**Product**
A 48 V telecom rectifier module: a slide-in unit that turns single-phase mains into isolated DC.

**Who needs it**
Telecom operators feed equipment and float batteries from a shelf of modules on one bus. A technician must be able to change one module while the others carry the load.

**Goals**
- Output 50 A at up to 57.6 V, shared evenly with its neighbours. A dead module must not load the bus.
- Input 220 to 240 V, 50 to 60 Hz, at most 16 A.
- Heat at most 300 W at full load.
- Swap with one screwdriver, no cable to unplug and no loose parts.
- Mains present, alarm and current limit visible from the front, with an on-off control there.

**Shelf interface (fixed; positions from the top left corner of the module's face)**
- Bay 85 mm wide and 120 mm high, over a centred floor guide 60 mm wide and 8 mm deep.
- Face at most 85 x 130 mm.
- Stop 3.5 mm behind the face, below the bay. M3 nut in it, 122.5 mm down and 76 mm across.
- Blind-mating connector 92 x 13 mm, centred 59 mm down and 14.1 mm across, mating 271 mm behind the face. Contacts: earth, two mains, two per DC pole, four signals. Earth makes first, enable last.

**Handling**
- Mass at most 4 kg.
- Grip bears a straight pull of 120 N, with 15 mm of finger room, and stands out 25 mm at most.

**Environment and safety**
- Indoor equipment rooms, up to 45 °C, dry, some dust.
- Air enters at the front and leaves at the rear, at most 20 K warmer. Modules stand side by side.
- No air opening passes a 6 mm rod.
- Insulation to IEC 62368-1.

**Volume and making**
- 50,000 a year.
- We have sheet-metal, wire, machining, moulding, casting, finishing and electronics assembly, in house or at regular suppliers, and buy standard components.

## Design

I dimension the module lying on its side: x runs from the lamp end to the handle end, y back from the front face, z up from the underside. In the shelf, x points down.

## Design decisions

**1. Loads from the brief.** Output is 57.6 V x 50 A = 2,880 W. At an estimated 92% efficiency the input is 3,130 W, which is 14.2 A at 220 V and leaves 250 W of heat. The other load is the 120 N pull.

**2. Convert at high frequency.** A 50 Hz transformer for 3 kVA weighs some 20 kg, against 4 kg allowed. So the mains is rectified and boosted, and a resonant half bridge at about 100 kHz drives a ferrite transformer with 365 g of core and winding. Transistors rectify its output. Two more block current from the bus. They lose 6 W together, where a diode at 0.7 V would lose 0.7 x 50 = 35 W.

**3. One large fan in the face.** The closed case has about 0.127 m² of surface. In still air at 10 W/m²K, 250 W would heat it by 250 / 1.27 = 197 K, so the module needs forced air. At a 15 K rise in 45 °C air that is 250 / (1.1 x 1,005 x 15) = 0.015 m³/s, or 15 l/s. An 80 mm fan fits the 84 mm face. Two 40 mm fans would give about half its opening. The chosen fan is 38 mm deep and moves 100 CFM (47 l/s) in free air, which should leave pressure for the fins; the case's pressure drop still has to be worked out.

**4. Handle beside the fan.** A handle across the middle would pull in line with the connector, but a 33 mm strip would shade about half the intake. The fan sits at x = 21.5 to 101.5, the lamps in one corner, and the rocker switch and handle at the other end. The price is an off-centre pull: 120 N x (117 - 59) mm = 7.0 N·m. Over the 253 mm rail that is a couple of about 28 N. It presses the rear down on the shelf and lifts the front, against the module's weight and the top of the bay.

**5. Heat sinks in the stream.** Cooling through the case walls loses, because neighbouring modules stand against them. Two extruded aluminium sinks stand on the main board instead.
- The primary sink carries 24 + 14 + 4 x 13 = 90 W and is 96 mm long. The output sink carries 4 x 8 + 2 x 3 = 38 W and is 54 mm long.
- Fins start above the devices, so a screwdriver reaches each device from the side.
- The primary sink has about 0.085 m² of surface. At an assumed 30 W/m²K it runs 35 K over the air: 45 + 15 + 35 = 95 °C at worst. Thermostats on both sinks open at 110 °C.
- A plastic baffle at the primary sink's rear end closes most of the space beside the fins. Its wings stop 0.2 mm from each wall and prop the sink, whose foot is only 6 mm wide. A hexagon standoff ties the output sink to the rear wall.

**6. A closed steel case as the duct.** A folded base carries the board, and a cover without vents closes it. An extruded tube would hide the board's screws; the open tray leaves them reachable from above. Base and rear wall are 1.21 mm galvanised steel, cover and rail 0.91 mm. The rear wall has 151 square vents of 5 mm, 3,775 mm² in all, so air leaves at about 4.0 m/s.

**7. Live metal close to earthed steel.** The primary sink is live. Its foot screws end 1.9 mm above the steel floor, and its top is 3.5 mm below the cover. A 0.5 mm flame-retardant polycarbonate film lies on the floor and another under the cover. An M4 stud earths the case.

**8. Slide, mate and stop.** A lipped rail, 59 mm wide, runs in the shelf's guide and keys the module. The connector is fixed to the base through the board; the shelf's half floats. Its earth blade reaches 14 mm, the power blades 11.5 and the enable pin 8.5, which sets the order of contact. Each DC blade carries 25 A of its 35 A rating. The panel's ear stops on the shelf 3.5 mm behind the face.

**9. Lock and handle.** A captive M3 screw springs out 5.5 mm when undone, which shows its state. Its thread cannot pass the sleeve's throat, so it stays with the module. The handle is 1.9 mm steel, 33 mm wide. A 120 N pull at the hook's tip acts 20.45 mm from the leg's middle: 120 x 20.45 / (33 x 1.9² / 6) = 124 MPa, under the 140 MPa at which DC01 may start to yield. Sheet 0.1 mm thinner would see 138 MPa, which leaves almost no margin. In the panel's 1.21 mm sheet it would be 305 MPa, and the handle could bend for good.

**10. Guard.** Six rings of 1.3 mm wire at 6.2 mm pitch leave gaps of 4.9 mm. Two V-shaped carriers hold them and share the fan's four screws. Their bends cross the 10.7 mm middle and leave 4.6 mm there.

## Making at 50,000 a year

- **Cover, base, rail, rear wall:** progressive dies, from galvanised coil. Each keeps one thickness and 1 mm inside radii. Threads are tapped collars: 1.21 + 1.2 = 2.4 mm, the height of an M3 nut.
- **Front panel and handle:** stamped in plain DC01, laser-welded together, then zinc-plated. Welding galvanised sheet would burn off its zinc.
- **Guard:** wire bent, resistance-welded, then chromed.
- **Sinks:** extruded, sawn, drilled and tapped.
- **Films, baffle, thermal pads, label:** steel-rule dies, with 2 mm corners.
- **Boards:** FR-4, with heavy copper in the main board.
- **Bought:** fan, switch, captive screw, connector, semiconductors, magnetics, lamps, standoffs, clips and screws.

## Assembly

1. Weld and plate the guard, and the panel with its handle.
2. Fit lock, switch, fan and guard to the panel.
3. Screw devices, pads and thermostats to the sinks, then the baffle and the hexagon standoff.
4. Fit cards, magnetics, connector and sinks to the main board, and solder.
5. Clinch standoffs and earth stud into the base, and lay the film.
6. Slide the board in from the rear, 3 mm high, then lower it. Straight from above, the board's edge would land on the earth stud, which reaches 8.8 mm in from the wall, and the sink screws' heads, 2.9 mm under the board, need that lift over the standoffs.
7. Fit the lamp board, screws, earth lug and clips, and connect the leads.
8. Fit front, rear wall, rail, cover and label. Test insulation and output.

## Check against the brief

| Target | Verdict |
|---|---|
| 50 A at 57.6 V, sharing, no load from a dead module | to be tested |
| Input at most 16 A | to be tested; estimate 14.2 A |
| Heat at most 300 W | to be tested; estimate 250 W |
| Air at most 20 K warmer, 45 °C room | to be tested; 15 K is assumed, and needs 15 l/s through the case |
| IEC 62368-1 | clearances and creepage to be worked out, then to be tested |
| Bay and guide | met: body 84.1 mm wide with label, rail 59 mm wide; 127 mm high over body and rail, in 128 mm. The rail stands 8.5 mm below the body, so it carries the module in the 8 mm guide |
| Face at most 85 x 130 mm | met: 84 x 127.9 mm |
| Stop, nut, connector position and contact order | met: stop 3.5 mm; screw 122.5 and 76 mm; connector 59 and 14.1 mm, mating at 271 mm; order as in 8 |
| Mass at most 4 kg | met by estimate, 3.2 kg; weigh the first units |
| Grip | size met: 19 mm proud, 16.6 mm of finger room at the rib. Strength to be tested at 120 N in the thinnest sheet; if it bends for good, the sheet must be thicker |
| No 6 mm rod | met: guard 4.9 mm, vents 5 mm |
| One screwdriver, no cable, no loose parts | met: one captive screw, blind-mating connector |
| Signals and on-off control in front | met: three lamps and a rocker |
| 50,000 a year | not shown yet: repeat tooling for every made piece, but capacity and assembly time to be worked out |

**Trade-offs and open points.** The rocker only stops the converter, so mains stays inside until the module is pulled. The primary sink is live, so nobody may work in an open, plugged-in unit. The bulk capacitors, not in the model yet, stay charged after the pull; the label must give their discharge time, once calculated. There is one fan and no filter: a stalled fan stops the module, and dust can settle in the 2.6 mm fin gaps. Dust stays open: a dust test must show that the fins keep clear, or the face needs a filter.

design.py (build123d, millimetres) builds the pieces and their assembly, and ends with product, the parts list, where each made piece names the folder of its shop programs. Its other words: bodies: what moves as one, the first standing still; joins: how the copies of a body hold; joints: a tree, each at 0 in the pose drawn; holds_by: the pair that keeps a setting, or hand, or load; stops: copies that meet at the end of a range; springs: their two ends; cables: drawn only; order: each copy with the way it comes from, and how far; show: about six seconds of the product at work; part_of: the larger machine; yearly: how many are made in a year; spec: the ratings, loads, sizes and flows of such a product; tools: tool points with their payload. Part 1 of 2:

FILE: design.py
"""Hot-swap telecom rectifier module: 230 V AC in, 57.6 V 50 A out."""
import math
from build123d import *

# Case. x runs from the lamp side, y from the panel's face, z from the underside.
BODY_W, BODY_D, BODY_H = 118.5, 265, 84
THIN, THICK, HANDLE_T = 0.91, 1.21, 1.9  # sheet: cover and rail; base, rear wall and panel; handle
CASE_R, PANEL_R, HANDLE_R = 1, 0.8, 1  # inside bend radii
LEFT, RIGHT = THICK, BODY_W - THIN  # outer faces of the base's walls
BASE_FRONT, COVER_FRONT = 4.4, 5.9
WALL_TOP, SKIRT_LOW = 81.5, 72  # the cover laps the walls
SKIRT_FRONT = (9.5, 7)  # left, right
COVER_NOTCH = 2.5
RAIL_OUT, RAIL_LIP, RAIL_Y, RAIL_Z = 127, 5, (9, 262), (12.5, 71.5)
REAR_FLANGE, REAR_LIP = 14, 4  # the lips lie on the floor and under the cover
REAR_Z = (THICK, BODY_H - THIN)
VENT, VENT_PITCH, VENT_COUNT, VENT_Z = 5, 6.3, (17, 9), 51
BRACE_AT, BRACE_L = (74, VENT_Z + 2 * VENT_PITCH), 15  # ties the output sink to the rear wall
VENT_GRID = [((LEFT + RIGHT) / 2 + spot.position.X, VENT_Z + spot.position.Y) for spot in GridLocations(VENT_PITCH, VENT_PITCH, *VENT_COUNT)]
VENTS = [spot for spot in VENT_GRID if math.dist(spot, BRACE_AT) > VENT]
LABEL, LABEL_AT, LABEL_T, FILM_CORNER = (41, 52), (71.5, 61), 0.1, 2
LINER, LINER_AT, LINER_T, LINER_HOLE = (111.4, 222), (59, 149.8), 0.5, 5

# Case screws M3, as (y, z) on the side walls
M3, M3_CLEAR = 3, 3.4
COLLAR_H, CLINCH_HOLE, WASHER_T = 1.2, 4.2, 0.5  # sheet and collar give a nut's height of thread
COUNTERSINK_D, COUNTERSINK_HOLE = 4.6, 3.3  # for a small flat head, whose whole cone lies in the cover's sheet
COVER_Z = 76.6
TAIL_SCREW = (13.5, COVER_Z)  # through cover and wall, into the handle's upper tail
LEFT_SCREWS = [(y, COVER_Z) for y in (25, 135, 240)]
RIGHT_SCREWS = [TAIL_SCREW, *LEFT_SCREWS[1:]]
PANEL_SCREWS = [(9, z) for z in (25, 59)]
HANDLE_SCREWS = [(TAIL_SCREW[0], z) for z in (21, 34)]
RAIL_SCREWS = [(135, BODY_H / 2)]
REAR_SCREWS = [(256, z) for z in (28, 56)]
CLIPS, CLIP_OUT = [(y, 71) for y in (38, 165)], 3.4  # hold the cables along both walls, below the screws' tips
M4, EARTH_STUD, LUG_T, LUG_BARREL = 4, (235, 66), 0.8, 4  # on the lamp side

# Front panel, with places as (x, z)
PANEL_W, EAR_END, EAR_FLANGE, TOP_FLANGE = 127.5, 125, 3.5, 5.5
SIDE_FLANGE, SIDE_LOBE, LOBE_TOP = 8.5, 14.5, 70  # the lobe takes the screws
CHIN = BASE_FRONT - 0.1  # the lower flange closes up to the base
RAMP, RAMP_RISE = 6, 11  # lances in the base's wall lead the shelf's mouth over the lobe
RAMPS = [(SIDE_LOBE + 0.5 + RAMP / 2, z) for _, z in PANEL_SCREWS]
FAN_AT, FAN_SIZE, FAN_PITCH, FAN_BORE, FAN_HOLE = (61.5, BODY_H / 2), 80, 71.5, 76.4, 4.5  # standard 80 mm fan seat
FAN_DEPTH, FAN_FLANGE, FAN_HUB, FAN_BLADES = 38, 4, 38, 7
SLOT_R, SLOT_SQUARE, SLOT_TIP = (41, 45), 76, 0.8
SWITCH_AT, SWITCH_CUT = (109.4, 57), (13, 19.2)  # cut-out of a 21 x 15 rocker switch
SWITCH_BODY, SWITCH_TABS = 12.5, (0, 7)
LAMPS, LAMP_HOLE = [(6.8 + 5 * k, 11.5) for k in range(3)], 3.6  # room for the bends' scatter
LOCK_AT, EAR_CORNER = (122.5, 76), 1
SLEEVE_D, SLEEVE_L, LOCK_TRAVEL, LOCK_SHOULDER = 6, 8, 5.5, (3.6, 1)
SPRING_SEAT, THROAT, LOCK_PITCH = 5.3, 4.3, 0.5  # both faces of the throat, before the panel

# Handle
HANDLE_IN = EAR_END + HANDLE_R  # inner face of the leg, which stands in a notch of the ear
HANDLE_Z, HANDLE_ROOT, HANDLE_FLARE = (9, 42), 52, 6
NOTCH_TOP = HANDLE_ROOT + 0.3
HANDLE_PROUD, HOOK_TIP, HOOK_R, HOOK_CORNER = 19, 106.5, 3.5, 7
FOOT_X, TAIL_END, UPPER_TAIL = (RIGHT - THICK + HANDLE_R, EAR_END), 19, (70, WALL_TOP)  # the foot backs the ear up to the lock
FOOT_NOTCH = (LOCK_AT[0] - 2.5, LOCK_AT[1] - 2.7)  # clears the lock's sleeve
RIB_W, RIB_H = 2, 0.5
LEG_RIB, HOOK_RIB = (-6.7, 9), (117, 6)  # middle and length; the rib stops short of the bend

# Guard
RINGS, RING_WIRE = [6 + 6.2 * k for k in range(6)], 1.3
CARRIER_WIRE, CARRIER_RISE, APEX_R, KNEE_R, KNEES = 1.5, 4.6, 6, 2.25, (39.5, 44)
EYE_R, EYE_ANGLE = 3, 280

# Boards, with places as (x, y)
PCB, STANDOFF_H, BOARD_HOLE, LEAD_PLAY, LEAD_OUT = 1.6, 6, 3.2, 0.3, 3.4
DECK = STANDOFF_H + PCB
BOARD_X, BOARD_Y = (4.5, 113.5), (42, 261)
BOARD_POSTS = [(9, 203.5), (109, 191), (64, 191), (57, 150.7), (9, 123.5), (109, 116), (28, 46.2), (85, 46.2)]
PLUG_POSTS = [(9, 254), (109, 254)]  # their screws pass through the connector's ears
LAMP_BOARD_X, LAMP_BOARD_Y, LAMP_POSTS, LAMP_ROW = (3.5, 20.5), (4, 40), [(8, 20), (12, 35)], 7
POSTS = BOARD_POSTS + LAMP_POSTS + PLUG_POSTS
CARD, CARD_LIFT, CARD_PIN_Z, HEADER_BAR = (52, 30), 0.5, 3.5, 2.5

# Heat sinks: middle of the spine, front end, length; reach of the fins to both sides, their number and pitch
OUTPUT_SINK_L = 54
SINKS = {"primary": (56, 46, 96), "output": (BRACE_AT[0], BODY_D - THICK - BRACE_L - OUTPUT_SINK_L, OUTPUT_SINK_L)}
FINS = {"primary": ((-21, 23), 11, 3.9), "output": ((-17.5, 28.5), 8, 5.5)}
SPINE, SINK_FOOT, SINK_H, FIN = 9, (6, 3), 72, 1.3  # the narrow foot keeps its distance from the devices' pads
FOOT_SCREWS = {"primary": (67, 117), "output": (213, 231)}
SINK_SCREWS = [(SINKS[which][0], y) for which, rows in FOOT_SCREWS.items() for y in rows]
TAP_DRILL, TAP_DEPTH, BRACE_TAP, DRILL_PAST = 2.5, 5, 7, 1.5
# The baffle on the primary sink's rear end sends the air through the fins, and its wings prop the sink between the walls
BAFFLE_T, BAFFLE_Y, BAFFLE_SCREWS = 2, sum(SINKS["primary"][1:]), [(SINKS["primary"][0], z) for z in (48, 72)]
BAFFLE_WINGS, BAFFLE_HEAD = ((LEFT + THICK + 0.2, RIGHT - THICK - 0.2), (34, 60)), ((13, 109), (60, 82))
BAFFLE_WINDOWS = [((35.5, 51), (39.5, 79)), ((61, 78.5), (39.5, 79)), ((84, 105), (39.5, 52))]  # the last blows on the transformer
PAD, PAD_T, PAD_Z = (17.5, 26), 0.5, 14.5
DEVICE_HOLE_Z, DEVICE_BACK, TO247, BRIDGE = 19.5, 2.4, (15.9, 5, 21), (30, 4.6, 20)
# Power devices: sink, side of its spine, y
DEVICES = {"D1": ("primary", -1, 125), "D2": ("primary", -1, 57), "Q1": ("primary", -1, 77), "Q2": ("primary", -1, 97),
           "Q3": ("primary", 1, 108), "Q4": ("primary", 1, 133), "SW1": ("primary", 1, 87)}
BARE = {"D1": "bridge", "SW1": "thermostat"}  # insulated in themselves, and set on grease in place of a pad
TAB_T = 1.3
PAIRS = (204, 222, 240)  # back to back: two rectifier pairs, then the blocking pair
DEVICES |= {f"Q{5 + 2 * k + (side > 0)}": ("output", side, y) for side in (-1, 1) for k, y in enumerate(PAIRS)}

# Leads of the large parts: diameter, and places in the order of their numbers
BLADES = {"earth": -35, "neutral": -27, "live": -19, "plus 1": 11, "plus 2": 18, "minus 1": 28, "minus 2": 35}
SIGNALS = {"enable": -6, "alarm": -2.5, "margin": 1, "share": 4.5}  # all against minus, to which the shelf bridges enable
REACH = {"earth": 14, "enable": 8.5}  # earth makes first, and enable last
LEADS = {"TO-247": (1.2, [(x, 0) for x in (-5.45, 0, 5.45)]),
         "bridge": (1.2, [(x, 0) for x in (-12.5, -2.5, 5, 12.5)]),
         "filter choke": (1.5, [(10, 5), (10, -5), (-10, -5), (-10, 5)]),
         "boost choke": (1.8, [(18, 0), (-18, -8)]),
         "resonant choke": (1.8, [(-9, 0), (9, 0)]),
         "transformer": (2.2, [(-12, -16), (12, -16)] + [(x, 16) for x in (-15, -9, -3, 3, 9, 15)]),
         "blade": (1.5, [(0, y) for y in (-3, 0, 3)]), "pin": (1.5, [(0, 0)]),
         "output choke": (2.6, [(-4.5, 0), (4.5, 0)]), "fuse": (1, [(-3.75, 0), (3.75, 0)]), "wire": (2, [(0, 0)]),
         "header": (0.7, [(2.54 * (k - 9.5), 0) for k in range(20)]),
         "gapped header": (0.7, [(2.54 * (k - 7.5), 0) for k in range(16) if k not in (12, 13)]),
         "thermostat": (0.8, [(-2.54, 0), (2.54, 0)]),
         "lamp": (0.6, [(0, 0), (0, 2.54)])}
LEADS["connector"] = (1.5, [(x, y) for x in BLADES.values() for _, y in LEADS["blade"][1]] + [(x, 0) for x in SIGNALS.values()])
# Their seats on the main board: leads, x, y, turn
SEATS = {"L1": ("filter choke", 26.5, 212, 0), "L2": ("filter choke", 26.5, 134, 0), "L3": ("boost choke", 20, 76, 90),
         "L4": ("resonant choke", 78.5, 130, 90), "L5": ("output choke", 93.4, 241.7, 90), "T1": ("transformer", 88, 166.5, 0),
         "J1": ("connector", 59, 255.5, 0), "J2": ("gapped header", 72.5, 76, 90), "J6": ("header", 59.5, 222.5, 90),
         "W1": ("wire", 8.5, 244, 0), "SW2": ("thermostat", SINKS["output"][0], SINKS["output"][1] - PAD_T - DEVICE_BACK, 0)}
SEATS |= {ref: (BARE.get(ref, "TO-247"), SINKS[sink][0] + side * (SPINE / 2 + PAD_T + DEVICE_BACK), y, 90 * side)
          for ref, (sink, side, y) in DEVICES.items()}
PLUG, PLUG_FRONT, PLUG_PLAY, PLUG_EAR = (92, 21, 13), -5.5, 0.5, (8, 3)  # housing of the rear connector
WINDOW, WINDOW_AT = (PLUG[0] + 2 * PLUG_PLAY, PLUG[2] + 2 * PLUG_PLAY), (SEATS["J1"][1], DECK + PLUG[2] / 2)
SOCKETS = {"switch": (52.7, 233.5), "front": (52.7, 223)}  # on the main board, beside the fins
LAMP_SOCKET, FAN_SOCKET, SOCKET_PITCH = (12, 27.8), (16.3, 19.8), 2  # on the lamp board
CONTROL_PINS = "VSENSE VINS GATE1 GATE2 ISENSE PGND VCC FEEDBACK LINE TAP CSENSE LOW HALF HIGH"
REGULATOR_PINS = "PULL ARMED SEC1 SR1 GND SR2 SEC2 V12 CURRENT ALARM STALL ON OK MARGIN SHARE GND FILT"  # then a second sense pin, and the shunt's taps
FRONT_PINS = "V12 GND STALL ALARM CURRENT"

UP = (Align.CENTER, Align.CENTER, Align.MIN)
DOWN = (Align.CENTER, Align.CENTER, Align.MAX)


def middle(span):
    return sum(span) / 2


def size(span):
    return span[1] - span[0]


def on_side(x, out, spots):
    """Places on a side wall at x, with their z along the way out."""
    return [Location(Plane((x, y, z), x_dir=(0, 1, 0), z_dir=(out, 0, 0))) for y, z in spots]


def on_panel(x, z, proud=0):
    return Location((x, -proud, z), (90, 0, 0))


def on_rear(x, z, y):
    return Location((x, y, z), (-90, 0, 0))


def on_board(ref):
    _, x, y, turn = SEATS[ref]
    return Location((x, y, DECK), (0, 0, turn))


def folded(corners, t, radius):
    """Section of bent sheet, from the corners of its middle line and the inside radius."""
    with BuildSketch() as section:
        with BuildLine():
            FilletPolyline(*corners, radius=[r + t / 2 for r in radius] if isinstance(radius, tuple) else radius + t / 2)
        trace(line_width=t)
    return section.sketch


def cut_box(x, y, z):
    with Locations((middle(x), middle(y), middle(z))):
        Box(size(x), size(y), size(z), mode=Mode.SUBTRACT)


def pierce(places, d, t):
    with Locations(*places):
        Cylinder(d / 2, t, align=DOWN, mode=Mode.SUBTRACT)


def tapped_collars(places, t):
    with Locations(*places):
        Cylinder((M3 + t) / 2, t + COLLAR_H, align=DOWN)
    pierce(places, M3, t + COLLAR_H)


def countersinks(places, t):
    with Locations(*places):
        CounterSinkHole(COUNTERSINK_HOLE / 2, COUNTERSINK_D / 2, depth=t, counter_sink_angle=90)


def add_leads(kind, top=0):
    d, spots = LEADS[kind]
    with Locations(*[(x, y, -LEAD_OUT) for x, y in spots]):
        Cylinder(d / 2, LEAD_OUT + top, align=UP)


def lead_holes(kind, place):
    d, spots = LEADS[kind]
    with Locations(place), Locations(*spots):
        Circle((d + LEAD_PLAY) / 2, mode=Mode.SUBTRACT)


# ---- Case

def ramp():
    with BuildPart() as wedge:
        with BuildSketch(Plane.XZ):
            Polygon((RAMP / 2, 0), (-RAMP / 2, RAMP * math.tan(math.radians(RAMP_RISE))), (-RAMP / 2, 0), align=None)
        extrude(amount=RAMP / 2, both=True)
    return wedge.part


def make_base():
    left, right, floor = LEFT + THICK / 2, RIGHT - THICK / 2, THICK / 2
    with BuildPart() as base:
        with BuildSketch(Plane.XZ.offset(-BODY_D)):
            add(folded([(left, WALL_TOP), (left, floor), (right, floor), (right, WALL_TOP)], THICK, CASE_R))
        extrude(amount=BODY_D - BASE_FRONT)
        tapped_collars(on_side(LEFT, -1, LEFT_SCREWS + PANEL_SCREWS) + on_side(RIGHT, 1, RIGHT_SCREWS[1:] + RAIL_SCREWS), THICK)
        countersinks(on_side(LEFT, -1, REAR_SCREWS), THICK)
        pierce(on_side(RIGHT, 1, [TAIL_SCREW] + HANDLE_SCREWS + REAR_SCREWS), M3_CLEAR, THICK)
        pierce(on_side(LEFT, -1, [EARTH_STUD]), M4, THICK)
        pierce([(x, y, THICK) for x, y in POSTS], CLINCH_HOLE, THICK)
        with Locations(*on_side(LEFT, -1, RAMPS)):
            add(ramp())
        with Locations(*on_side(LEFT + THICK, -1, RAMPS)):
            add(ramp(), mode=Mode.SUBTRACT)
    return base.part


def make_cover():
    left, right, top = LEFT - THIN / 2, RIGHT + THIN / 2, BODY_H - THIN / 2
    with BuildPart() as cover:
        with BuildSketch(Plane.XZ.offset(-BODY_D)):
            add(folded([(left, SKIRT_LOW), (left, top), (right, top), (right, SKIRT_LOW)], THIN, CASE_R))
        extrude(amount=BODY_D - COVER_FRONT)
        cut_box((0, LEFT - THIN + COVER_NOTCH), (0, SKIRT_FRONT[0]), (0, BODY_H))
        cut_box((BODY_W - COVER_NOTCH, BODY_W), (0, SKIRT_FRONT[1]), (0, BODY_H))
        countersinks(on_side(LEFT - THIN, -1, LEFT_SCREWS) + on_side(BODY_W, 1, RIGHT_SCREWS), THIN)
    return cover.part


def make_rail():
    """A lipped channel that runs on the shelf's guide, and keys the module."""
    web, lip, low, high = RIGHT + THIN / 2, RAIL_OUT - THIN / 2, RAIL_Z[0] + THIN / 2, RAIL_Z[1] - THIN / 2
    with BuildPart() as rail:
        with BuildSketch(Plane.XZ.offset(-RAIL_Y[1])):
            add(folded([(lip, RAIL_Z[0] + RAIL_LIP), (lip, low), (web, low), (web, high), (lip, high), (lip, RAIL_Z[1] - RAIL_LIP)], THIN, CASE_R))
        extrude(amount=size(RAIL_Y))
        pierce(on_side(BODY_W, 1, HANDLE_SCREWS + RAIL_SCREWS + REAR_SCREWS), M3_CLEAR, THIN)
    return rail.part


def make_rear_wall():
    left, right, back, tip = LEFT + 1.5 * THICK, RIGHT - 1.5 * THICK, BODY_D - THICK / 2, BODY_D - REAR_FLANGE
    low, high, lip, bend = REAR_Z[0] + THICK / 2, REAR_Z[1] - THICK / 2, BODY_D - REAR_LIP, THICK + CASE_R
    with BuildPart() as wall:
        with BuildSketch(Plane.XY.offset(REAR_Z[0] + bend)):
            add(folded([(left, tip), (left, back), (right, back), (right, tip)], THICK, CASE_R))
        extrude(amount=size(REAR_Z) - 2 * bend)
        with BuildSketch(Plane.YZ.offset(LEFT + THICK + bend)):
            add(folded([(lip, low), (back, low), (back, high), (lip, high)], THICK, CASE_R))
        extrude(amount=RIGHT - LEFT - 2 * (THICK + bend))
        pierce([on_rear(*BRACE_AT, BODY_D)], M3_CLEAR, THICK)
        tapped_collars(on_side(LEFT + THICK, -1, REAR_SCREWS) + on_side(RIGHT - THICK, 1, REAR_SCREWS), THICK)
        with Locations((WINDOW_AT[0], BODY_D, WINDOW_AT[1])):
            Box(WINDOW[0], 2 * THICK, WINDOW[1], mode=Mode.SUBTRACT)
        with Locations(*[(x, BODY_D, z) for x, z in VENTS]):
            Box(VENT, 2 * THICK, VENT, mode=Mode.SUBTRACT)
    return wall.part


def corner_slots():
    with BuildSketch() as slots:
        Circle(SLOT_R[1])
        Circle(SLOT_R[0], mode=Mode.SUBTRACT)
        Rectangle(SLOT_SQUARE, SLOT_SQUARE, mode=Mode.INTERSECT)
        fillet(slots.vertices(), SLOT_TIP)
    return slots.sketch


def make_front_panel():
    mid, bend = THICK / 2, THICK + PANEL_R
    with BuildPart() as panel:
        with BuildSketch(Plane.YZ.offset(bend)):  # face, with its top and bottom flanges
            add(folded([(CHIN, mid), (mid, mid), (mid, BODY_H - mid), (TOP_FLANGE, BODY_H - mid)], THICK, PANEL_R))
        extrude(amount=EAR_END - bend)
        cut_box((BODY_W - COVER_NOTCH, PANEL_W), (EAR_FLANGE, TOP_FLANGE), (0, BODY_H))
        with BuildSketch(Plane.XY.offset(bend)):  # side flange, and the tip of the ear
            add(folded([(mid, SIDE_LOBE), (mid, mid), (PANEL_W, mid)], THICK, PANEL_R))
        extrude(amount=BODY_H - 2 * bend)
        cut_box((EAR_END, PANEL_W), (0, THICK), (0, NOTCH_TOP))
        fillet(panel.edges().filter_by(Axis.Y).group_by(Axis.X)[-1], EAR_CORNER)
        cut_box((0, THICK), (SIDE_FLANGE, SIDE_LOBE), (LOBE_TOP, BODY_H))
        with BuildSketch(Plane.XZ):
            with Locations(FAN_AT):
                Circle(FAN_BORE / 2)
                add(corner_slots())
                with GridLocations(FAN_PITCH, FAN_PITCH, 2, 2):
                    Circle(FAN_HOLE / 2)
            with Locations(SWITCH_AT):
                Rectangle(*SWITCH_CUT)
            with Locations(*LAMPS):
                Circle(LAMP_HOLE / 2)
            with Locations(LOCK_AT):
                Circle(CLINCH_HOLE / 2)
        extrude(amount=-THICK, mode=Mode.SUBTRACT)
        countersinks(on_side(0, -1, PANEL_SCREWS), THICK)
    return panel.part


def rib(length):
    with BuildPart() as bulge:
        with BuildSketch():
            RectangleRounded(length + 2 * RIB_H, RIB_W + 2 * RIB_H, 2 * RIB_H)
        with BuildSketch(Plane.XY.offset(RIB_H)):
            RectangleRounded(length, RIB_W, RIB_H)
        loft()
    return bulge.part


def make_handle():
    """Hook, leg, a foot behind the ear, and two tails that are screwed inside the base's wall."""
    half, (low, high) = HANDLE_T / 2, HANDLE_Z
    leg, hook, foot, tail = HANDLE_IN + half, half - HANDLE_PROUD, THICK + half, RIGHT - THICK - half
    flare = THICK - HANDLE_R
    with BuildPart() as handle:
        with BuildSketch(Plane.XY.offset(low)):
            add(folded([(HOOK_TIP, hook), (leg, hook), (leg, foot), (tail, foot), (tail, TAIL_END)], HANDLE_T, (HOOK_R, HANDLE_R, HANDLE_R)))
        extrude(amount=UPPER_TAIL[1] - low)
        with BuildSketch(Plane.YZ) as relief:
            Polygon((-2 * HANDLE_PROUD, high), (flare, high), (flare, BODY_H), (-2 * HANDLE_PROUD, BODY_H), align=None)
            fillet(relief.vertices().sort_by_distance((flare, high))[0], HANDLE_FLARE)
        extrude(amount=2 * PANEL_W, mode=Mode.SUBTRACT)
        cut_box((0, FOOT_X[0]), (0, TAIL_END), (high, UPPER_TAIL[0]))
        for x, z in ((FOOT_X[1], HANDLE_ROOT), FOOT_NOTCH):
            cut_box((x, 2 * PANEL_W), (0, TAIL_END), (z, BODY_H))
        fillet(handle.edges().filter_by(Axis.Y).group_by(Axis.X)[0], HOOK_CORNER)
        for inside, length in ((Plane((HANDLE_IN, LEG_RIB[0], middle(HANDLE_Z)), (0, 1, 0), (-1, 0, 0)), LEG_RIB[1]),
                               (Plane((HOOK_RIB[0], hook + half, middle(HANDLE_Z)), (1, 0, 0), (0, 1, 0)), HOOK_RIB[1])):
            add(inside * rib(length))
            add(inside.offset(-HANDLE_T) * rib(length), mode=Mode.SUBTRACT)
        tapped_collars(on_side(RIGHT - THICK, 1, HANDLE_SCREWS + [TAIL_SCREW]), HANDLE_T)
    return handle.part


def make_label():
    with BuildPart() as label:
        with BuildSketch():
            RectangleRounded(*LABEL, FILM_CORNER)
        extrude(amount=LABEL_T)
    return label.part


LINER_HOLES = [(x - LINER_AT[0], y - LINER_AT[1]) for x, y in BOARD_POSTS + PLUG_POSTS]


def make_liner(holes=()):
    with BuildPart() as liner:
        with BuildSketch():
            RectangleRounded(*LINER, FILM_CORNER)
            for spot in holes:
                with Locations(spot):
                    Circle(LINER_HOLE / 2, mode=Mode.SUBTRACT)
        extrude(amount=LINER_T)
    return liner.part

# ---- Guard, about the fan's axis; z = 0 is the panel's face

def make_guard_ring(radius):
    with BuildPart() as ring:
        Torus(radius, RING_WIRE / 2)
    return ring.part


def carrier_path():
    """From eye to eye: each leg runs out along a diagonal, steps down to the panel and curls round its screw."""
    low, diagonal = CARRIER_WIRE / 2, Vector(1, 1).normalized()
    screw = Vector(FAN_PITCH / 2, FAN_PITCH / 2, low)
    knee, heel = diagonal * KNEES[0] + (0, 0, CARRIER_RISE), diagonal * KNEES[1] + (0, 0, low)
    entry = 135 + math.degrees(math.asin(EYE_R / (screw - heel).length))
    eye = [screw + Vector(EYE_R, 0).rotate(Axis.Z, entry - EYE_ANGLE * share) for share in (1, 0.5, 0)]
    right = [*eye, heel, knee]
    left = [Vector(-p.X, p.Y, p.Z) for p in reversed(right)]
    with BuildLine() as path:
        ThreePointArc(*right[:3])
        FilletPolyline(*right[2:], (0, 0, CARRIER_RISE), *left[:3], radius=[KNEE_R, KNEE_R, APEX_R, KNEE_R, KNEE_R])
        ThreePointArc(*left[2:])
    return path.wire()


def make_guard_carrier():
    path = carrier_path()
    with BuildPart() as carrier:
        with BuildSketch(Plane(path @ 0, z_dir=path % 0)):
            Circle(CARRIER_WIRE / 2)
        sweep(path=path)
    return carrier.part


# ---- Heat sinks, on the board's top face

def sink_section(which):
    """A spine for the devices, with fins that stand above the low parts."""
    reach, count, pitch = FINS[which]
    with BuildSketch() as section:
        Rectangle(*SINK_FOOT, align=(Align.CENTER, Align.MIN))
        with Locations((0, SINK_H)):
            Rectangle(SPINE, SINK_H - SINK_FOOT[1], align=(Align.CENTER, Align.MAX))
        with Locations(*[(middle(reach), SINK_H - pitch * k) for k in range(count)]):
            RectangleRounded(size(reach), FIN, 0.5, align=(Align.CENTER, Align.MAX))
        fillet(section.vertices().filter_by(lambda v: abs(v.X) < SPINE and v.Y > 2 * SINK_FOOT[1]), 1)
    return section.sketch


def sink_holes(which):
    """Tapped holes, as mouth, way in and depth of thread: across the spine, in the foot, and in the ends."""
    _, front, length = SINKS[which]
    across = sorted({y - front for sink, _, y in DEVICES.values() if sink == which})
    ends = {"primary": [((0, length, z - DECK), (0, -1, 0), TAP_DEPTH) for _, z in BAFFLE_SCREWS],
            "output": [((0, length, BRACE_AT[1] - DECK), (0, -1, 0), BRACE_TAP), ((0, 0, DEVICE_HOLE_Z), (0, 1, 0), TAP_DEPTH)]}
    return ([((SPINE / 2, y, DEVICE_HOLE_Z), (-1, 0, 0), SPINE + DRILL_PAST) for y in across]
            + [((0, y - front, 0), (0, 0, 1), TAP_DEPTH) for y in FOOT_SCREWS[which]] + ends[which])


def make_sink(which):
    with BuildPart() as sink:
        with BuildSketch(Plane.XZ):
            add(sink_section(which))
        extrude(amount=SINKS[which][2], dir=(0, 1, 0))
        for mouth, way, depth in sink_holes(which):
            place = Location(Plane(mouth, z_dir=-Vector(way)))
            pierce([place], M3, depth)
            pierce([place], TAP_DRILL, depth + DRILL_PAST)
    return sink.part


def make_baffle():
    with BuildPart() as baffle:
        with BuildSketch() as outline:
            for x, z in (BAFFLE_WINGS, BAFFLE_HEAD):
                with Locations((middle(x), middle(z))):
                    Rectangle(size(x), size(z))
            fillet(outline.vertices(), FILM_CORNER)
            for x, z in BAFFLE_WINDOWS:
                with Locations((middle(x), middle(z))):
                    RectangleRounded(size(x), size(z), FILM_CORNER, mode=Mode.SUBTRACT)
            with Locations(*BAFFLE_SCREWS):
                Circle(M3_CLEAR / 2, mode=Mode.SUBTRACT)
        extrude(amount=BAFFLE_T)
    return baffle.part


def make_thermal_pad():
    with BuildPart() as pad:
        with BuildSketch():
            RectangleRounded(*PAD, FILM_CORNER)
            with Locations((0, DEVICE_HOLE_Z - PAD_Z)):
                Circle(BOARD_HOLE / 2, mode=Mode.SUBTRACT)
        extrude(amount=PAD_T)
    return pad.part


# ---- Bare boards

def make_main_board():
    with BuildPart() as board:
        with BuildSketch():
            with Locations((middle(BOARD_X), middle(BOARD_Y))):
                Rectangle(size(BOARD_X), size(BOARD_Y))
            with Locations(*BOARD_POSTS, *PLUG_POSTS, *SINK_SCREWS):
                Circle(BOARD_HOLE / 2, mode=Mode.SUBTRACT)
            for kind, x, y, turn in SEATS.values():
                lead_holes(kind, Location((x, y), turn))
        extrude(amount=PCB)
    return board.part


def make_card(kind):
    with BuildPart() as card:
        with BuildSketch():
            Rectangle(*CARD, align=(Align.CENTER, Align.MIN))
            lead_holes(kind, Location((0, CARD_PIN_Z)))
        extrude(amount=PCB)
    return card.part


def make_lamp_board():
    with BuildPart() as board:
        with BuildSketch():
            with Locations((middle(LAMP_BOARD_X), middle(LAMP_BOARD_Y))):
                Rectangle(size(LAMP_BOARD_X), size(LAMP_BOARD_Y))
            with Locations(*LAMP_POSTS):
                Circle(BOARD_HOLE / 2, mode=Mode.SUBTRACT)
            for x, _ in LAMPS:
                lead_holes("lamp", Location((x, LAMP_ROW)))
        extrude(amount=PCB)
    return board.part


# ---- Bought parts of the panel

def make_fan_frame():
    """The outlet lies on z = 0, and the air flows toward -z."""
    with BuildPart() as frame:
        with BuildSketch(Plane.XY, Plane.XY.offset(FAN_DEPTH - FAN_FLANGE)):
            RectangleRounded(FAN_SIZE, FAN_SIZE, 3.5)
            with GridLocations(FAN_PITCH, FAN_PITCH, 2, 2):
                Circle(FAN_HOLE / 2, mode=Mode.SUBTRACT)
        extrude(amount=FAN_FLANGE)
        Cylinder(FAN_SIZE / 2 - 0.2, FAN_DEPTH, align=UP)
        Cylinder(FAN_BORE / 2, FAN_DEPTH, align=UP, mode=Mode.SUBTRACT)
        with BuildPart(Plane.XY.offset(FAN_DEPTH), mode=Mode.SUBTRACT):  # the inlet flares into the corners
            Cone(FAN_BORE / 2, SLOT_R[1], FAN_FLANGE - 0.5, align=DOWN)
            Box(FAN_SIZE - 2, FAN_SIZE - 2, FAN_FLANGE, align=DOWN, mode=Mode.INTERSECT)
        with BuildSketch():  # the motor's base on four struts
            Circle(FAN_HUB / 2)
            Rectangle(FAN_BORE + 1, 4)
            Rectangle(4, FAN_BORE + 1)
        extrude(amount=3)
    return frame.part


def make_fan_rotor():
    low, high, tip = 3.4, FAN_DEPTH - 2, FAN_BORE / 2 - 1
    with BuildPart() as blade:
        for r, lean in ((FAN_HUB / 2 - 2, 62), (tip + 1, 42)):
            half = 0.36 * (high - low) / math.sin(math.radians(lean))
            with BuildSketch(Plane((r, 0, high - 15), Vector(0, 1).rotate(Axis.X, lean), (1, 0, 0))):
                with BuildLine():
                    ThreePointArc((-half, 0), (0, 3), (half, 0))
                    ThreePointArc((half, 0), (0, 1.5), (-half, 0))
                make_face()
        loft()
        Cylinder(tip, high, align=UP, mode=Mode.INTERSECT)
    with BuildPart() as rotor:
        with Locations((0, 0, low)):
            Cylinder(FAN_HUB / 2, high - low, align=UP)
        fillet(rotor.edges().group_by(Axis.Z)[-1], 1.5)
        with PolarLocations(0, FAN_BLADES):
            add(blade.part)
    return rotor.part


def make_switch_housing():
    wide, long = SWITCH_CUT
    with BuildPart() as housing:
        Box(21, 15, 2, align=UP)
        chamfer(housing.faces().sort_by(Axis.Z)[-1].edges(), 0.3)
        Box(long - 0.3, wide - 0.3, SWITCH_BODY, align=DOWN)
        with BuildSketch(Plane.XZ):  # snap wedges
            Polygon((long / 2 - 0.2, -0.8), (long / 2 + 0.55, -2.9), (long / 2 - 0.2, -8), align=None)
            mirror(about=Plane.YZ)
        extrude(amount=3, both=True)
        Box(long - 2.3, wide - 1.7, 9.2, mode=Mode.SUBTRACT)  # well for the rocker
        with Locations(Location((0, 0, 1), (90, 0, 0))):
            Cylinder(0.65, wide - 0.8, mode=Mode.SUBTRACT)
        with Locations(*[(x, 0, -SWITCH_BODY) for x in SWITCH_TABS]):
            Box(0.8, 4.8, 7.5, align=DOWN)
    return housing.part


def make_switch_rocker():
    """Off: its lower end is pressed."""
    r = SWITCH_CUT[1] / 2 - 1.3
    with BuildPart() as rocker:
        with BuildSketch(Plane.XZ), Locations(Location((0, 1), 10)):
            Circle(r)
            Polygon((0, 1.8), (r, 3.6), (r, -2), (-r, -2), (-r, 3.6), align=None, mode=Mode.INTERSECT)
        extrude(amount=SWITCH_CUT[0] / 2 - 1, both=True)
        with Locations(Location((0, 0, 1), (90, 0, 0))):
            Cylinder(0.6, SWITCH_CUT[0] - 0.9)
    return rocker.part


def make_lamp():
    """A 3 mm LED whose bent leads stand on the lamp board."""
    height, nose = LAMPS[0][1] - DECK, LAMP_ROW + 1
    with BuildPart() as lamp:
        with Locations(Location((0, 0, height), (90, 0, 0))):
            Cylinder(1.45, nose, align=UP)
            fillet(lamp.edges().sort_by(Axis.Y)[0], 1.4)
        with Locations((0, 0.5, 0)):
            Box(4.6, 7, height + 2.3, align=UP)  # its holder
        add_leads("lamp")
    return lamp.part


def make_lock_sleeve():
    """Its shank ends level with the ear's flanges, and takes the screw's clamp straight to the shelf."""
    with BuildPart() as sleeve:
        Cylinder(SLEEVE_D / 2, SLEEVE_L, align=UP)
        Cylinder(CLINCH_HOLE / 2 + 0.045, EAR_FLANGE, align=DOWN)  # its knurl bites into the hole
        with Locations((0, 0, SLEEVE_L)):
            CounterBoreHole(1.2, 2.5, SLEEVE_L - SPRING_SEAT)
        pierce([(0, 0, THROAT)], 3.2, SLEEVE_L)  # the thread withdraws into here
    return sleeve.part


def cross_recess(top, span, depth):
    with BuildPart() as recess:
        with BuildSketch(Plane.XZ, Plane.YZ):
            Polygon((-span / 2, top), (-span / 8, top - depth), (span / 8, top - depth), (span / 2, top), align=None)
        extrude(amount=span / 10, both=True)
    return recess.part


def make_pan_screw(d, length, head, height, crown=0):
    with BuildPart() as screw:
        Cylinder(head / 2, height, align=UP)
        if crown:
            with Locations((0, 0, height - crown)):
                Sphere(crown, mode=Mode.INTERSECT)
        else:
            fillet(screw.edges().group_by(Axis.Z)[-1], height / 2)
        Cylinder(d / 2, length, align=DOWN)
        add(cross_recess(height, 0.55 * head, 0.7 * height), mode=Mode.SUBTRACT)
    return screw.part


def make_lock_screw():
    """Sprung out: the thread stands against the sleeve's throat, and its tip is flush with the sleeve's end."""
    neck = SLEEVE_L + LOCK_TRAVEL - THROAT
    with BuildPart() as screw:
        add(make_pan_screw(2.2, neck, 7, 2.6))
        Cylinder(LOCK_SHOULDER[0] / 2, LOCK_SHOULDER[1], align=DOWN)  # centres the spring
        with Locations((0, 0, -neck)):
            Cylinder(M3 / 2, THROAT + EAR_FLANGE, align=DOWN)
    return screw.part


def make_lock_spring():
    """As fitted; its free length is 10."""
    wire, length = 0.35, SLEEVE_L + LOCK_TRAVEL - SPRING_SEAT
    with BuildPart() as spring:
        with BuildLine():
            coil = Helix((length - wire) / 4, length - wire, 2.1, center=(0, 0, wire / 2))
        with BuildSketch(Plane(coil @ 0, z_dir=coil % 0)):
            Circle(wire / 2)
        sweep(is_frenet=True)
    return spring.part


# ---- Bought parts inside

def make_flat_screw():
    with BuildPart() as screw:
        Cone(M3 / 2, COUNTERSINK_D / 2, (COUNTERSINK_D - M3) / 2, align=DOWN)
        Cylinder(M3 / 2, 5, align=DOWN)
        add(cross_recess(0, 2.6, 1.4), mode=Mode.SUBTRACT)
    return screw.part


def make_lock_nut():
    with BuildPart() as nut:
        with BuildSketch():
            RegularPolygon(3.5, 6, major_radius=False)
        extrude(amount=3.2)
        Cylinder(3.2, 5, align=UP)
        Hole(M4 / 2)
    return nut.part


def make_washer():
    """A wave washer, pressed flat."""
    with BuildPart() as washer:
        Cylinder(3.5, WASHER_T, align=UP)
        Hole(BOARD_HOLE / 2)
    return washer.part


def make_toothed_washer():
    """Pressed flat."""
    with BuildPart() as washer:
        Cylinder(4, WASHER_T, align=UP)
        Hole(2.15)
        with PolarLocations(4, 8):
            Box(2, 1.2, WASHER_T, align=UP, mode=Mode.SUBTRACT)
    return washer.part


def make_stud():
    with BuildPart() as stud:
        Cylinder(M4 / 2, 10, align=UP)
        chamfer(stud.edges().group_by(Axis.Z)[-1], 0.45)
    return stud.part


def make_lug():
    """The wire leaves along +x."""
    with BuildPart() as lug:
        with BuildSketch():
            Circle(4.25)
            Rectangle(7.6, 3.4, align=(Align.MIN, Align.CENTER))
            Circle(2.15, mode=Mode.SUBTRACT)
        extrude(amount=LUG_T)
        with BuildSketch(Plane.YZ.offset(7)), Locations((0, LUG_BARREL / 2)):
            Circle(LUG_BARREL / 2)
            Circle(LUG_BARREL / 2 - LUG_T, mode=Mode.SUBTRACT)
        extrude(amount=4.8)
    return lug.part


def make_brace():
    with BuildPart() as brace:
        with BuildSketch():
            RegularPolygon(2.75, 6, major_radius=False)
        extrude(amount=BRACE_L)
        Cylinder(M3 / 2, 6, align=DOWN)
        pierce([(0, 0, BRACE_L)], M3, 6)
    return brace.part


def make_clip():
    with BuildPart() as clip:
        Box(16, 16, 1, align=UP)
        Box(5, 12, 7, align=UP)
        with Locations((0, 0, 1)):
            Box(5, 9.6, 4.8, align=UP, mode=Mode.SUBTRACT)
    return clip.part


def make_standoff():
    with BuildPart() as standoff:
        Cylinder(CLINCH_HOLE / 2, STANDOFF_H, align=UP)
        Hole(M3 / 2)
    return standoff.part


def make_device(kind, body, back):
    """A power semiconductor on its leads, with its back toward +y."""
    low = DEVICE_HOLE_Z + 6.2 - body[2]
    with BuildPart() as device:
        with BuildSketch(Plane.XZ.offset(-back)):
            with Locations((0, low + body[2] / 2)):
                Rectangle(body[0], body[2])
            with Locations((0, DEVICE_HOLE_Z)):
                Circle(M3_CLEAR / 2, mode=Mode.SUBTRACT)
        extrude(amount=body[1])
        add_leads(kind, low)
    return device.part


def make_thermostat():
    """In a TO-220 case, with its tab toward +y."""
    back, low = DEVICE_BACK + PAD_T, DEVICE_HOLE_Z - 12.7
    with BuildPart() as thermostat:
        with BuildSketch(Plane.XZ.offset(-back)):
            with Locations((0, low)):
                Rectangle(10, 15.5, align=(Align.CENTER, Align.MIN))
            with Locations((0, DEVICE_HOLE_Z)):
                Circle(M3_CLEAR / 2, mode=Mode.SUBTRACT)
        extrude(amount=TAB_T)
        with Locations((0, back, low)):
            Box(10, 4.5, 8.7, align=(Align.CENTER, Align.MAX, Align.MIN))
        add_leads("thermostat", low)
    return thermostat.part


def make_choke(kind, outer, thick):
    """A wound ring that stands on a base."""
    with BuildPart() as choke:
        with BuildSketch(Plane.XZ), Locations((0, 2 + outer / 2)):
            Circle(outer / 2)
            Circle(outer / 7, mode=Mode.SUBTRACT)
        extrude(amount=thick / 2, both=True)
        fillet(choke.edges().filter_by(GeomType.CIRCLE), outer / 8)
        Box(0.9 * outer, thick, 3, align=UP)
        add_leads(kind)
    return choke.part


def make_output_choke():
    """Four turns of thick wire on a ferrite rod."""
    with BuildPart() as choke:
        Cylinder(6, 18, align=UP)  # the winding
        Cylinder(3, 22, align=UP)
        add_leads("output choke")
    return choke.part


def make_transformer_winding():
    with BuildPart() as winding:
        Box(50, 40, 4, align=UP)
        with Locations((0, 0, 11)):
            Cylinder(21, 36, align=UP)
        with Locations((0, -18.2, 0), (0, 18.2, 0)):
            Box(16, 3.6, 12, align=UP)
        add_leads("transformer")
    return winding.part


def make_transformer_core():
    with BuildPart() as core:
        with Locations((0, 0, 4)):
            Box(50, 32, 50, align=UP)
        with Locations((0, 0, 29)):
            Cylinder(22, 36, mode=Mode.SUBTRACT)
    return core.part


def make_contact(name):
    tip = REACH.get(name, 11.5)
    with BuildPart() as contact:
        with Locations((0, (tip - 4) / 2, PLUG[2] / 2)):
            Box(1.6, tip + 4, 8 if name in BLADES else 1.6)
        add_leads("blade" if name in BLADES else "pin", PLUG[2] / 2)
    return contact.part


def make_connector_housing():
    wide, deep, high = PLUG
    with BuildPart() as housing:
        with Locations((0, PLUG_FRONT + deep / 2, 0)):
            Box(wide, deep, high, align=UP)
        ears = [(x - SEATS["J1"][1], y - SEATS["J1"][2]) for x, y in PLUG_POSTS]
        with Locations(*ears):
            Box(PLUG_EAR[0], PLUG_EAR[0], PLUG_EAR[1], align=UP)
            Cylinder(BOARD_HOLE / 2, PLUG_EAR[1], align=UP, mode=Mode.SUBTRACT)
        mouth = Plane.XZ.offset(-PLUG_FRONT - deep)
        with BuildSketch(mouth), Locations(*[(x, high / 2) for x in BLADES.values()]):
            Rectangle(5, 10)  # a cell for each blade keeps fingers off
        with BuildSketch(mouth), Locations((middle((SIGNALS["enable"], SIGNALS["share"])), high / 2)):
            Rectangle(14, 6)
        extrude(amount=11, mode=Mode.SUBTRACT)
        with Locations(*[Location((x, PLUG_FRONT + deep, high / 2), (-90, 0, 0)) for x in (4.5 - wide / 2, wide / 2 - 4.5)]):
            CounterSinkHole(1.75, 3.5, depth=14, counter_sink_angle=60)  # funnels for the shelf's guide pins
        for name, x in (BLADES | SIGNALS).items():
            add(Pos(x, 0) * make_contact(name), mode=Mode.SUBTRACT)
    return housing.part


def make_header(kind):
    d, spots = LEADS[kind]
    with BuildPart() as header:
        Box(2 * spots[-1][0] + 2.54, HEADER_BAR, HEADER_BAR, align=UP)
        add_leads(kind, CARD_LIFT + CARD_PIN_Z + d)
        with Locations(*[Location((x, 0, CARD_LIFT + CARD_PIN_Z), (-90, 0, 0)) for x, _ in spots]):
            Cylinder(d / 2 - 0.03, HEADER_BAR / 2 + LEAD_OUT, align=UP)
    return header.part


if __name__ == "__main__":
    guard = on_panel(*FAN_AT)
    ring_place = guard * Pos(0, 0, CARRIER_RISE - (CARRIER_WIRE + RING_WIRE) / 2)
    fan = on_panel(*FAN_AT, -THICK - FAN_DEPTH)
    fan_corners = [guard * corner for corner in GridLocations(FAN_PITCH, FAN_PITCH, 2, 2)]
    switch = on_panel(*SWITCH_AT) * Rot(0, 0, 90)
    to247, filter_choke = make_device("TO-247", TO247, DEVICE_BACK), make_choke("filter choke", 29, 15)
    carrier, pad, lamp, standoff = make_guard_carrier(), make_thermal_pad(), make_lamp(), make_standoff()
    washer, clip = make_washer(), make_clip()
    guard_screw, flat_screw, lock_nut = make_pan_screw(M4, 14, 7, 2.6, crown=5.5), make_flat_screw(), make_lock_nut()
    short_screw, long_screw = (make_pan_screw(M3, length, 5.6, 2.4) for length in (6, 10))
    thermostat, earth = make_thermostat(), Location(Plane((LEFT + THICK, *EARTH_STUD), x_dir=(0, 0, -1), z_dir=(1, 0, 0)))
    contact = {name: on_board("J1") * Pos(x, 0) * make_contact(name) for name, x in (BLADES | SIGNALS).items()}
    on_header = Location((0, HEADER_BAR / 2 + PCB, CARD_LIFT), (90, 0, 0))
    front = ({ref: DEVICE_BACK - TO247[1] for ref in DEVICES} | {"D1": DEVICE_BACK + PAD_T - BRIDGE[1]}
             | dict.fromkeys(("SW1", "SW2"), DEVICE_BACK + PAD_T - TAB_T))
    face = {ref: on_board(ref) * Location((0, y, DEVICE_HOLE_Z), (90, 0, 0)) for ref, y in front.items()}
    device_seats, thermostat_seats = [face[ref] for ref in DEVICES if ref != "SW1"], [face["SW1"], face["SW2"]]
    baffle_seats = [on_rear(x, z, BAFFLE_Y + BAFFLE_T) for x, z in BAFFLE_SCREWS]
    sink_seats = [Location((x, y, STANDOFF_H), (180, 0, 0)) for x, y in SINK_SCREWS]
    board_seats, on_washer = [Location((x, y, DECK)) for x, y in BOARD_POSTS + LAMP_POSTS], Pos(0, 0, WASHER_T)
    plug_seats = [Location((x, y, DECK + PLUG_EAR[1])) for x, y in PLUG_POSTS]
    flush = (on_side(0, -1, PANEL_SCREWS) + on_side(LEFT, -1, REAR_SCREWS)
             + on_side(LEFT - THIN, -1, LEFT_SCREWS) + on_side(BODY_W, 1, RIGHT_SCREWS))
    assembly = Compound(children=[
        Location() * make_base(),  # Base-1
        Location() * make_cover(),  # Cover-1
        Location() * make_rail(),  # Rail-1
        Location() * make_rear_wall(),  # Rear wall-1
        Location() * make_front_panel(),  # Front panel-1
        Location() * make_handle(),  # Handle-1
        Location((*LABEL_AT, BODY_H)) * make_label(),  # Label-1

        Location((*LINER_AT, THICK)) * make_liner(LINER_HOLES),  # Base liner-1
        Location((*LINER_AT, BODY_H - THIN - LINER_T)) * make_liner(),  # Cover liner-1
        *[guard * Rot(0, 0, turn) * carrier for turn in (0, 180)],  # Guard carrier
        ring_place * make_guard_ring(RINGS[0]),  # Guard ring A-1
        ring_place * make_guard_ring(RINGS[1]),  # Guard ring B-1
        ring_place * make_guard_ring(RINGS[2]),  # Guard ring C-1
        ring_place * make_guard_ring(RINGS[3]),  # Guard ring D-1
        ring_place * make_guard_ring(RINGS[4]),  # Guard ring E-1
        ring_place * make_guard_ring(RINGS[5]),  # Guard ring F-1
        fan * make_fan_frame(),  # Fan frame-1
        fan * make_fan_rotor(),  # Fan rotor-1
        *[place * Pos(0, 0, CARRIER_WIRE) * guard_screw for place in fan_corners],  # Guard screw
        *[place * Pos(0, 0, -THICK - FAN_FLANGE) * Rot(180, 0, 0) * lock_nut for place in fan_corners],  # Guard nut
        switch * make_switch_housing(),  # Switch housing-1
        switch * make_switch_rocker(),  # Switch rocker-1
        on_panel(*LOCK_AT) * make_lock_sleeve(),  # Lock sleeve-1
        on_panel(*LOCK_AT, SPRING_SEAT) * make_lock_spring(),  # Lock spring-1
        on_panel(*LOCK_AT, SLEEVE_L + LOCK_TRAVEL) * make_lock_screw(),  # Lock screw-1
        *[Location(spot) * standoff for spot in POSTS],  # Standoff
        earth * Pos(0, 0, -THICK) * make_stud(),  # Earth stud-1
        earth * make_toothed_washer(),  # Toothed washer-1
        earth * on_washer * make_lug(),  # Earth lug-1
        earth * on_washer * Pos(0, 0, LUG_T) * lock_nut,  # Earth nut-1
        Location((0, 0, STANDOFF_H)) * make_main_board(),  # Main board-1
        Location((0, 0, STANDOFF_H)) * make_lamp_board(),  # Lamp board-1
        *[Location((x, LAMP_ROW, DECK)) * lamp for x, _ in LAMPS],  # LED
        on_board("J2") * on_header * make_card("gapped header"),  # Control card-1
        on_board("J6") * on_header * make_card("header"),  # Regulator card-1
        on_board("J2") * make_header("gapped header"),  # Control header-1
        on_board("J6") * make_header("header"),  # Regulator header-1
        Location((*SINKS["primary"][:2], DECK)) * make_sink("primary"),  # Primary heat sink-1
        Location((*SINKS["output"][:2], DECK)) * make_sink("output"),  # Output heat sink-1
        Location((0, BAFFLE_Y + BAFFLE_T, 0), (90, 0, 0)) * make_baffle(),  # Baffle-1
        on_rear(*BRACE_AT, BODY_D - THICK - BRACE_L) * make_brace(),  # Brace-1
        on_board("D1") * make_device("bridge", BRIDGE, DEVICE_BACK + PAD_T),  # Bridge rectifier-1
        on_board("D2") * to247,  # Boost diode-1
        *[on_board(ref) * to247 for ref in ("Q1", "Q2", "Q3", "Q4")],  # MOSFET
        *[on_board(ref) * to247 for ref in ("Q5", "Q7", "Q6", "Q8")],  # Rectifier MOSFET
        *[on_board(ref) * to247 for ref in ("Q9", "Q10")],  # Blocking MOSFET
        *[on_board(ref) * Location((0, DEVICE_BACK + PAD_T, PAD_Z), (90, 0, 0)) * pad for ref in DEVICES if ref not in BARE],  # Thermal pad
        *[on_board(ref) * thermostat for ref in ("SW1", "SW2")],  # Thermostat
        *[seat * washer for seat in (*device_seats, *thermostat_seats, *baffle_seats, *sink_seats, *board_seats, *plug_seats)],  # Spring washer
        *[seat * on_washer * long_screw for seat in device_seats],  # Device screw
        *[seat * on_washer * short_screw for seat in thermostat_seats],  # Thermostat screw
        *[seat * on_washer * short_screw for seat in baffle_seats],  # Baffle screw
        *[on_board(ref) * filter_choke for ref in ("L1", "L2")],  # Filter choke
        on_board("L3") * make_choke("boost choke", 48, 26),  # Boost choke-1
        on_board("L4") * make_choke("resonant choke", 27, 14),  # Resonant choke-1
        on_board("L5") * make_output_choke(),  # Output choke-1
        on_board("T1") * make_transformer_winding(),  # Transformer winding-1
        on_board("T1") * make_transformer_core(),  # Transformer core-1
        on_board("J1") * make_connector_housing(),  # Connector housing-1
        contact["earth"],  # Earth blade-1
        *[contact[name] for name in ("neutral", "live")],  # Mains blade
        *[contact[name] for name in ("plus 1", "plus 2", "minus 1", "minus 2")],  # DC blade
        contact["enable"],  # Enable pin-1
        *[contact[name] for name in ("alarm", "margin", "share")],  # Signal pin
        *[seat * on_washer * short_screw for seat in sink_seats],  # Sink screw
        *[seat * on_washer * short_screw for seat in board_seats],  # Board screw
        *[seat * on_washer * long_screw for seat in plug_seats],  # Connector screw
        on_rear(*BRACE_AT, BODY_D) * short_screw,  # Brace screw-1
        *[place * clip for place in on_side(LEFT + THICK, 1, CLIPS) + on_side(RIGHT - THICK, -1, CLIPS)],  # Cable clip
        *[place * short_screw for place in on_side(BODY_W, 1, HANDLE_SCREWS + RAIL_SCREWS + REAR_SCREWS)],  # Rail screw
        *[place * flat_screw for place in flush],  # Case screw
    ])


# ---- Product

def made(folder, material, finish):
    return {"folder": folder, "material": material, "finish": finish}


def bought(name, material, finish, grams, **more):
    return {"bought": name, "material": material, "finish": finish, "grams": grams, **more}


def thread(d, pitch, start, end, male=True):
    return [{"male": male, "d": d, "pitch": pitch, "from": [0, 0, start], "to": [0, 0, end]}]


def copies(piece, first, last):
    return [f"{piece}-{k}" for k in range(first, last + 1)]


def put(what, way, travel=30):
    return {"put": what if isinstance(what, list) else [what], "from": way, "travel": travel}


def through_clips(x):
    return [(x, y + end, z) for y, z in reversed(CLIPS) for end in (5, -5)]


def cable(d, colour, *way):
    return {"d": d, "finish": f"{colour} plastic", "through": [["case", list(spot)] for spot in way]}


def plug(socket, height, side=0):
    """Straight up out of a socket."""
    return [(socket[0], socket[1] + side, DECK + up) for up in (4, height)]


ABOVE, BELOW, AHEAD, BEHIND, LAMP_SIDE, RAIL_SIDE = [0, 0, 1], [0, 0, -1], [0, -1, 0], [0, 1, 0], [-1, 0, 0], [1, 0, 0]
GALVANISED, HARD_WIRE = "galvanised steel DX51D", "cold-heading steel C10C"  # the wire is hard-drawn
LUG_X = LEFT + THICK + WASHER_T + LUG_BARREL / 2
SWITCH_WAY = [(49, 226, 66), (49, 200, 71), (56, 184, 71), (104, 181, 71), *through_clips(RIGHT - THICK - CLIP_OUT)]
FAN = "axial fan 80 x 80 x 38, 12 V 15 W, 100 CFM 400 Pa, thermistor speed control, stall output"
SWITCH = "snap-in rocker switch 21 x 15, on-off, 6 A 250 V"
LOCK = "captive panel screw M3, spring-loaded, with a knurled press-in sleeve"
TRANSFORMER = "ferrite transformer PQ50/50, 10 : 3 + 3 turns, 30 uH, leakage 2.5 uH, 100 kHz, 3 kV, loss 25 W"
CONNECTOR = "blind-mate power connector, 3 x 20 A mains, 4 x 35 A DC, 4 signals, screw ears"  # fixed; the shelf's half floats
RING_COPIES = [f"Guard ring {letter}-1" for letter in "ABCDEF"]
CONTACTS = ["Earth blade-1", *copies("Mains blade", 1, 2), *copies("DC blade", 1, 4), "Enable pin-1", *copies("Signal pin", 1, 3)]
MAGNETICS = ["Filter choke-1", "Filter choke-2", "Boost choke-1", "Resonant choke-1", "Output choke-1"]
DEVICE_COPIES = ["Bridge rectifier-1", "Boost diode-1", *copies("MOSFET", 1, 4),
                 *copies("Rectifier MOSFET", 1, 2), "Blocking MOSFET-1", *copies("Rectifier MOSFET", 3, 4), "Blocking MOSFET-2"]

product = {
    "name": "48 V 50 A hot-swap telecom rectifier module",
    "yearly": 50000,
    "part_of": "telecom power shelf",
    "pieces": {
        "Base": made("base", GALVANISED, "zinc steel"),
        "Cover": made("cover", GALVANISED, "zinc steel"),
        "Rail": made("rail", GALVANISED, "zinc steel"),
        "Rear wall": made("rear_wall", GALVANISED, "zinc steel"),
        "Front panel": made("front_panel", "steel DC01", "zinc steel"),
        "Handle": made("handle", "steel DC01", "zinc steel"),
        "Label": made("label", "PET", "white plastic"),
        "Base liner": made("base_liner", "PC V0", "black plastic"),
        "Cover liner": made("cover_liner", "PC V0", "black plastic"),
        "Guard carrier": made("guard_carrier", HARD_WIRE, "chrome"),
        **{f"Guard ring {letter}": made(f"guard_ring_{letter.lower()}", HARD_WIRE, "chrome") for letter in "ABCDEF"},
        "Primary heat sink": made("primary_sink", "aluminium 6063-T6", "aluminium"),
        "Output heat sink": made("output_sink", "aluminium 6063-T6", "aluminium"),
        "Baffle": made("baffle", "PC V0", "black plastic"),
        "Thermal pad": made("thermal_pad", "silicone", "grey rubber"),  # ceramic-filled, on glass cloth
        "Main board": made("main_board", "FR4", "green"),
        "Control card": made("control_card", "FR4", "green"),
        "Regulator card": made("regulator_card", "FR4", "green"),
        "Lamp board": made("lamp_board", "FR4", "green"),
        "Fan frame": bought(FAN, "pbt, glass-filled", "black plastic", 110),
        "Fan rotor": bought(FAN, "pbt, glass-filled", "black plastic", 70),
        "Switch housing": bought(SWITCH, "pa66", "black plastic", 2.8),
        "Switch rocker": bought(SWITCH, "pa66", "black plastic", 0.9),
        "Lock sleeve": bought(LOCK, "steel", "nickel", 1),
        "Lock spring": bought(LOCK, "stainless spring steel 301", "stainless steel", 0.04),
        "Lock screw": bought(LOCK, "steel", "nickel", 1.3),
        "LED": bought("LED 3 mm in a right-angle holder, 2 V 10 mA", "epoxy", "clear", 0.3),  # one each green, red and yellow
        "Bridge rectifier": bought("bridge rectifier GBJ2510, insulated case, loss 24 W", "epoxy", "black plastic", 7),
        "Boost diode": bought("SiC dual diode TO-247, 650 V 30 A, loss 14 W", "epoxy", "black plastic", 6),
        "MOSFET": bought("MOSFET TO-247, 600 V 40 mohm, loss 13 W", "epoxy", "black plastic", 6),
        "Rectifier MOSFET": bought("MOSFET TO-247, 200 V 8 mohm, loss 8 W", "epoxy", "black plastic", 6),
        "Blocking MOSFET": bought("MOSFET TO-247, 100 V 3 mohm, loss 3 W", "epoxy", "black plastic", 6),
        "Filter choke": bought("common-mode choke 2 x 1 mH 20 A, loss 3 W", "copper on ferrite", "copper", 40),
        "Boost choke": bought("toroidal choke 300 uH 20 A, loss 16 W", "copper on iron powder", "copper", 210),
        "Resonant choke": bought("toroidal choke 3.5 uH 25 A, loss 6 W", "copper on iron powder", "copper", 35),
        "Output choke": bought("rod choke 0.5 uH 60 A, loss 1.5 W", "copper on ferrite", "copper", 12),
        "Transformer winding": bought(TRANSFORMER, "copper litz and foil on a phenolic bobbin", "#d9b92c plastic", 170),
        "Transformer core": bought(TRANSFORMER, "ferrite", "dark grey plastic", 195),
        "Connector housing": bought(CONNECTOR, "PBT-GF30 V0", "black plastic", 25),
        **{name: bought(CONNECTOR, "copper", "gold", 2) for name in ("Earth blade", "Mains blade", "DC blade")},
        **{name: bought(CONNECTOR, "copper", "gold", 0.4) for name in ("Enable pin", "Signal pin")},
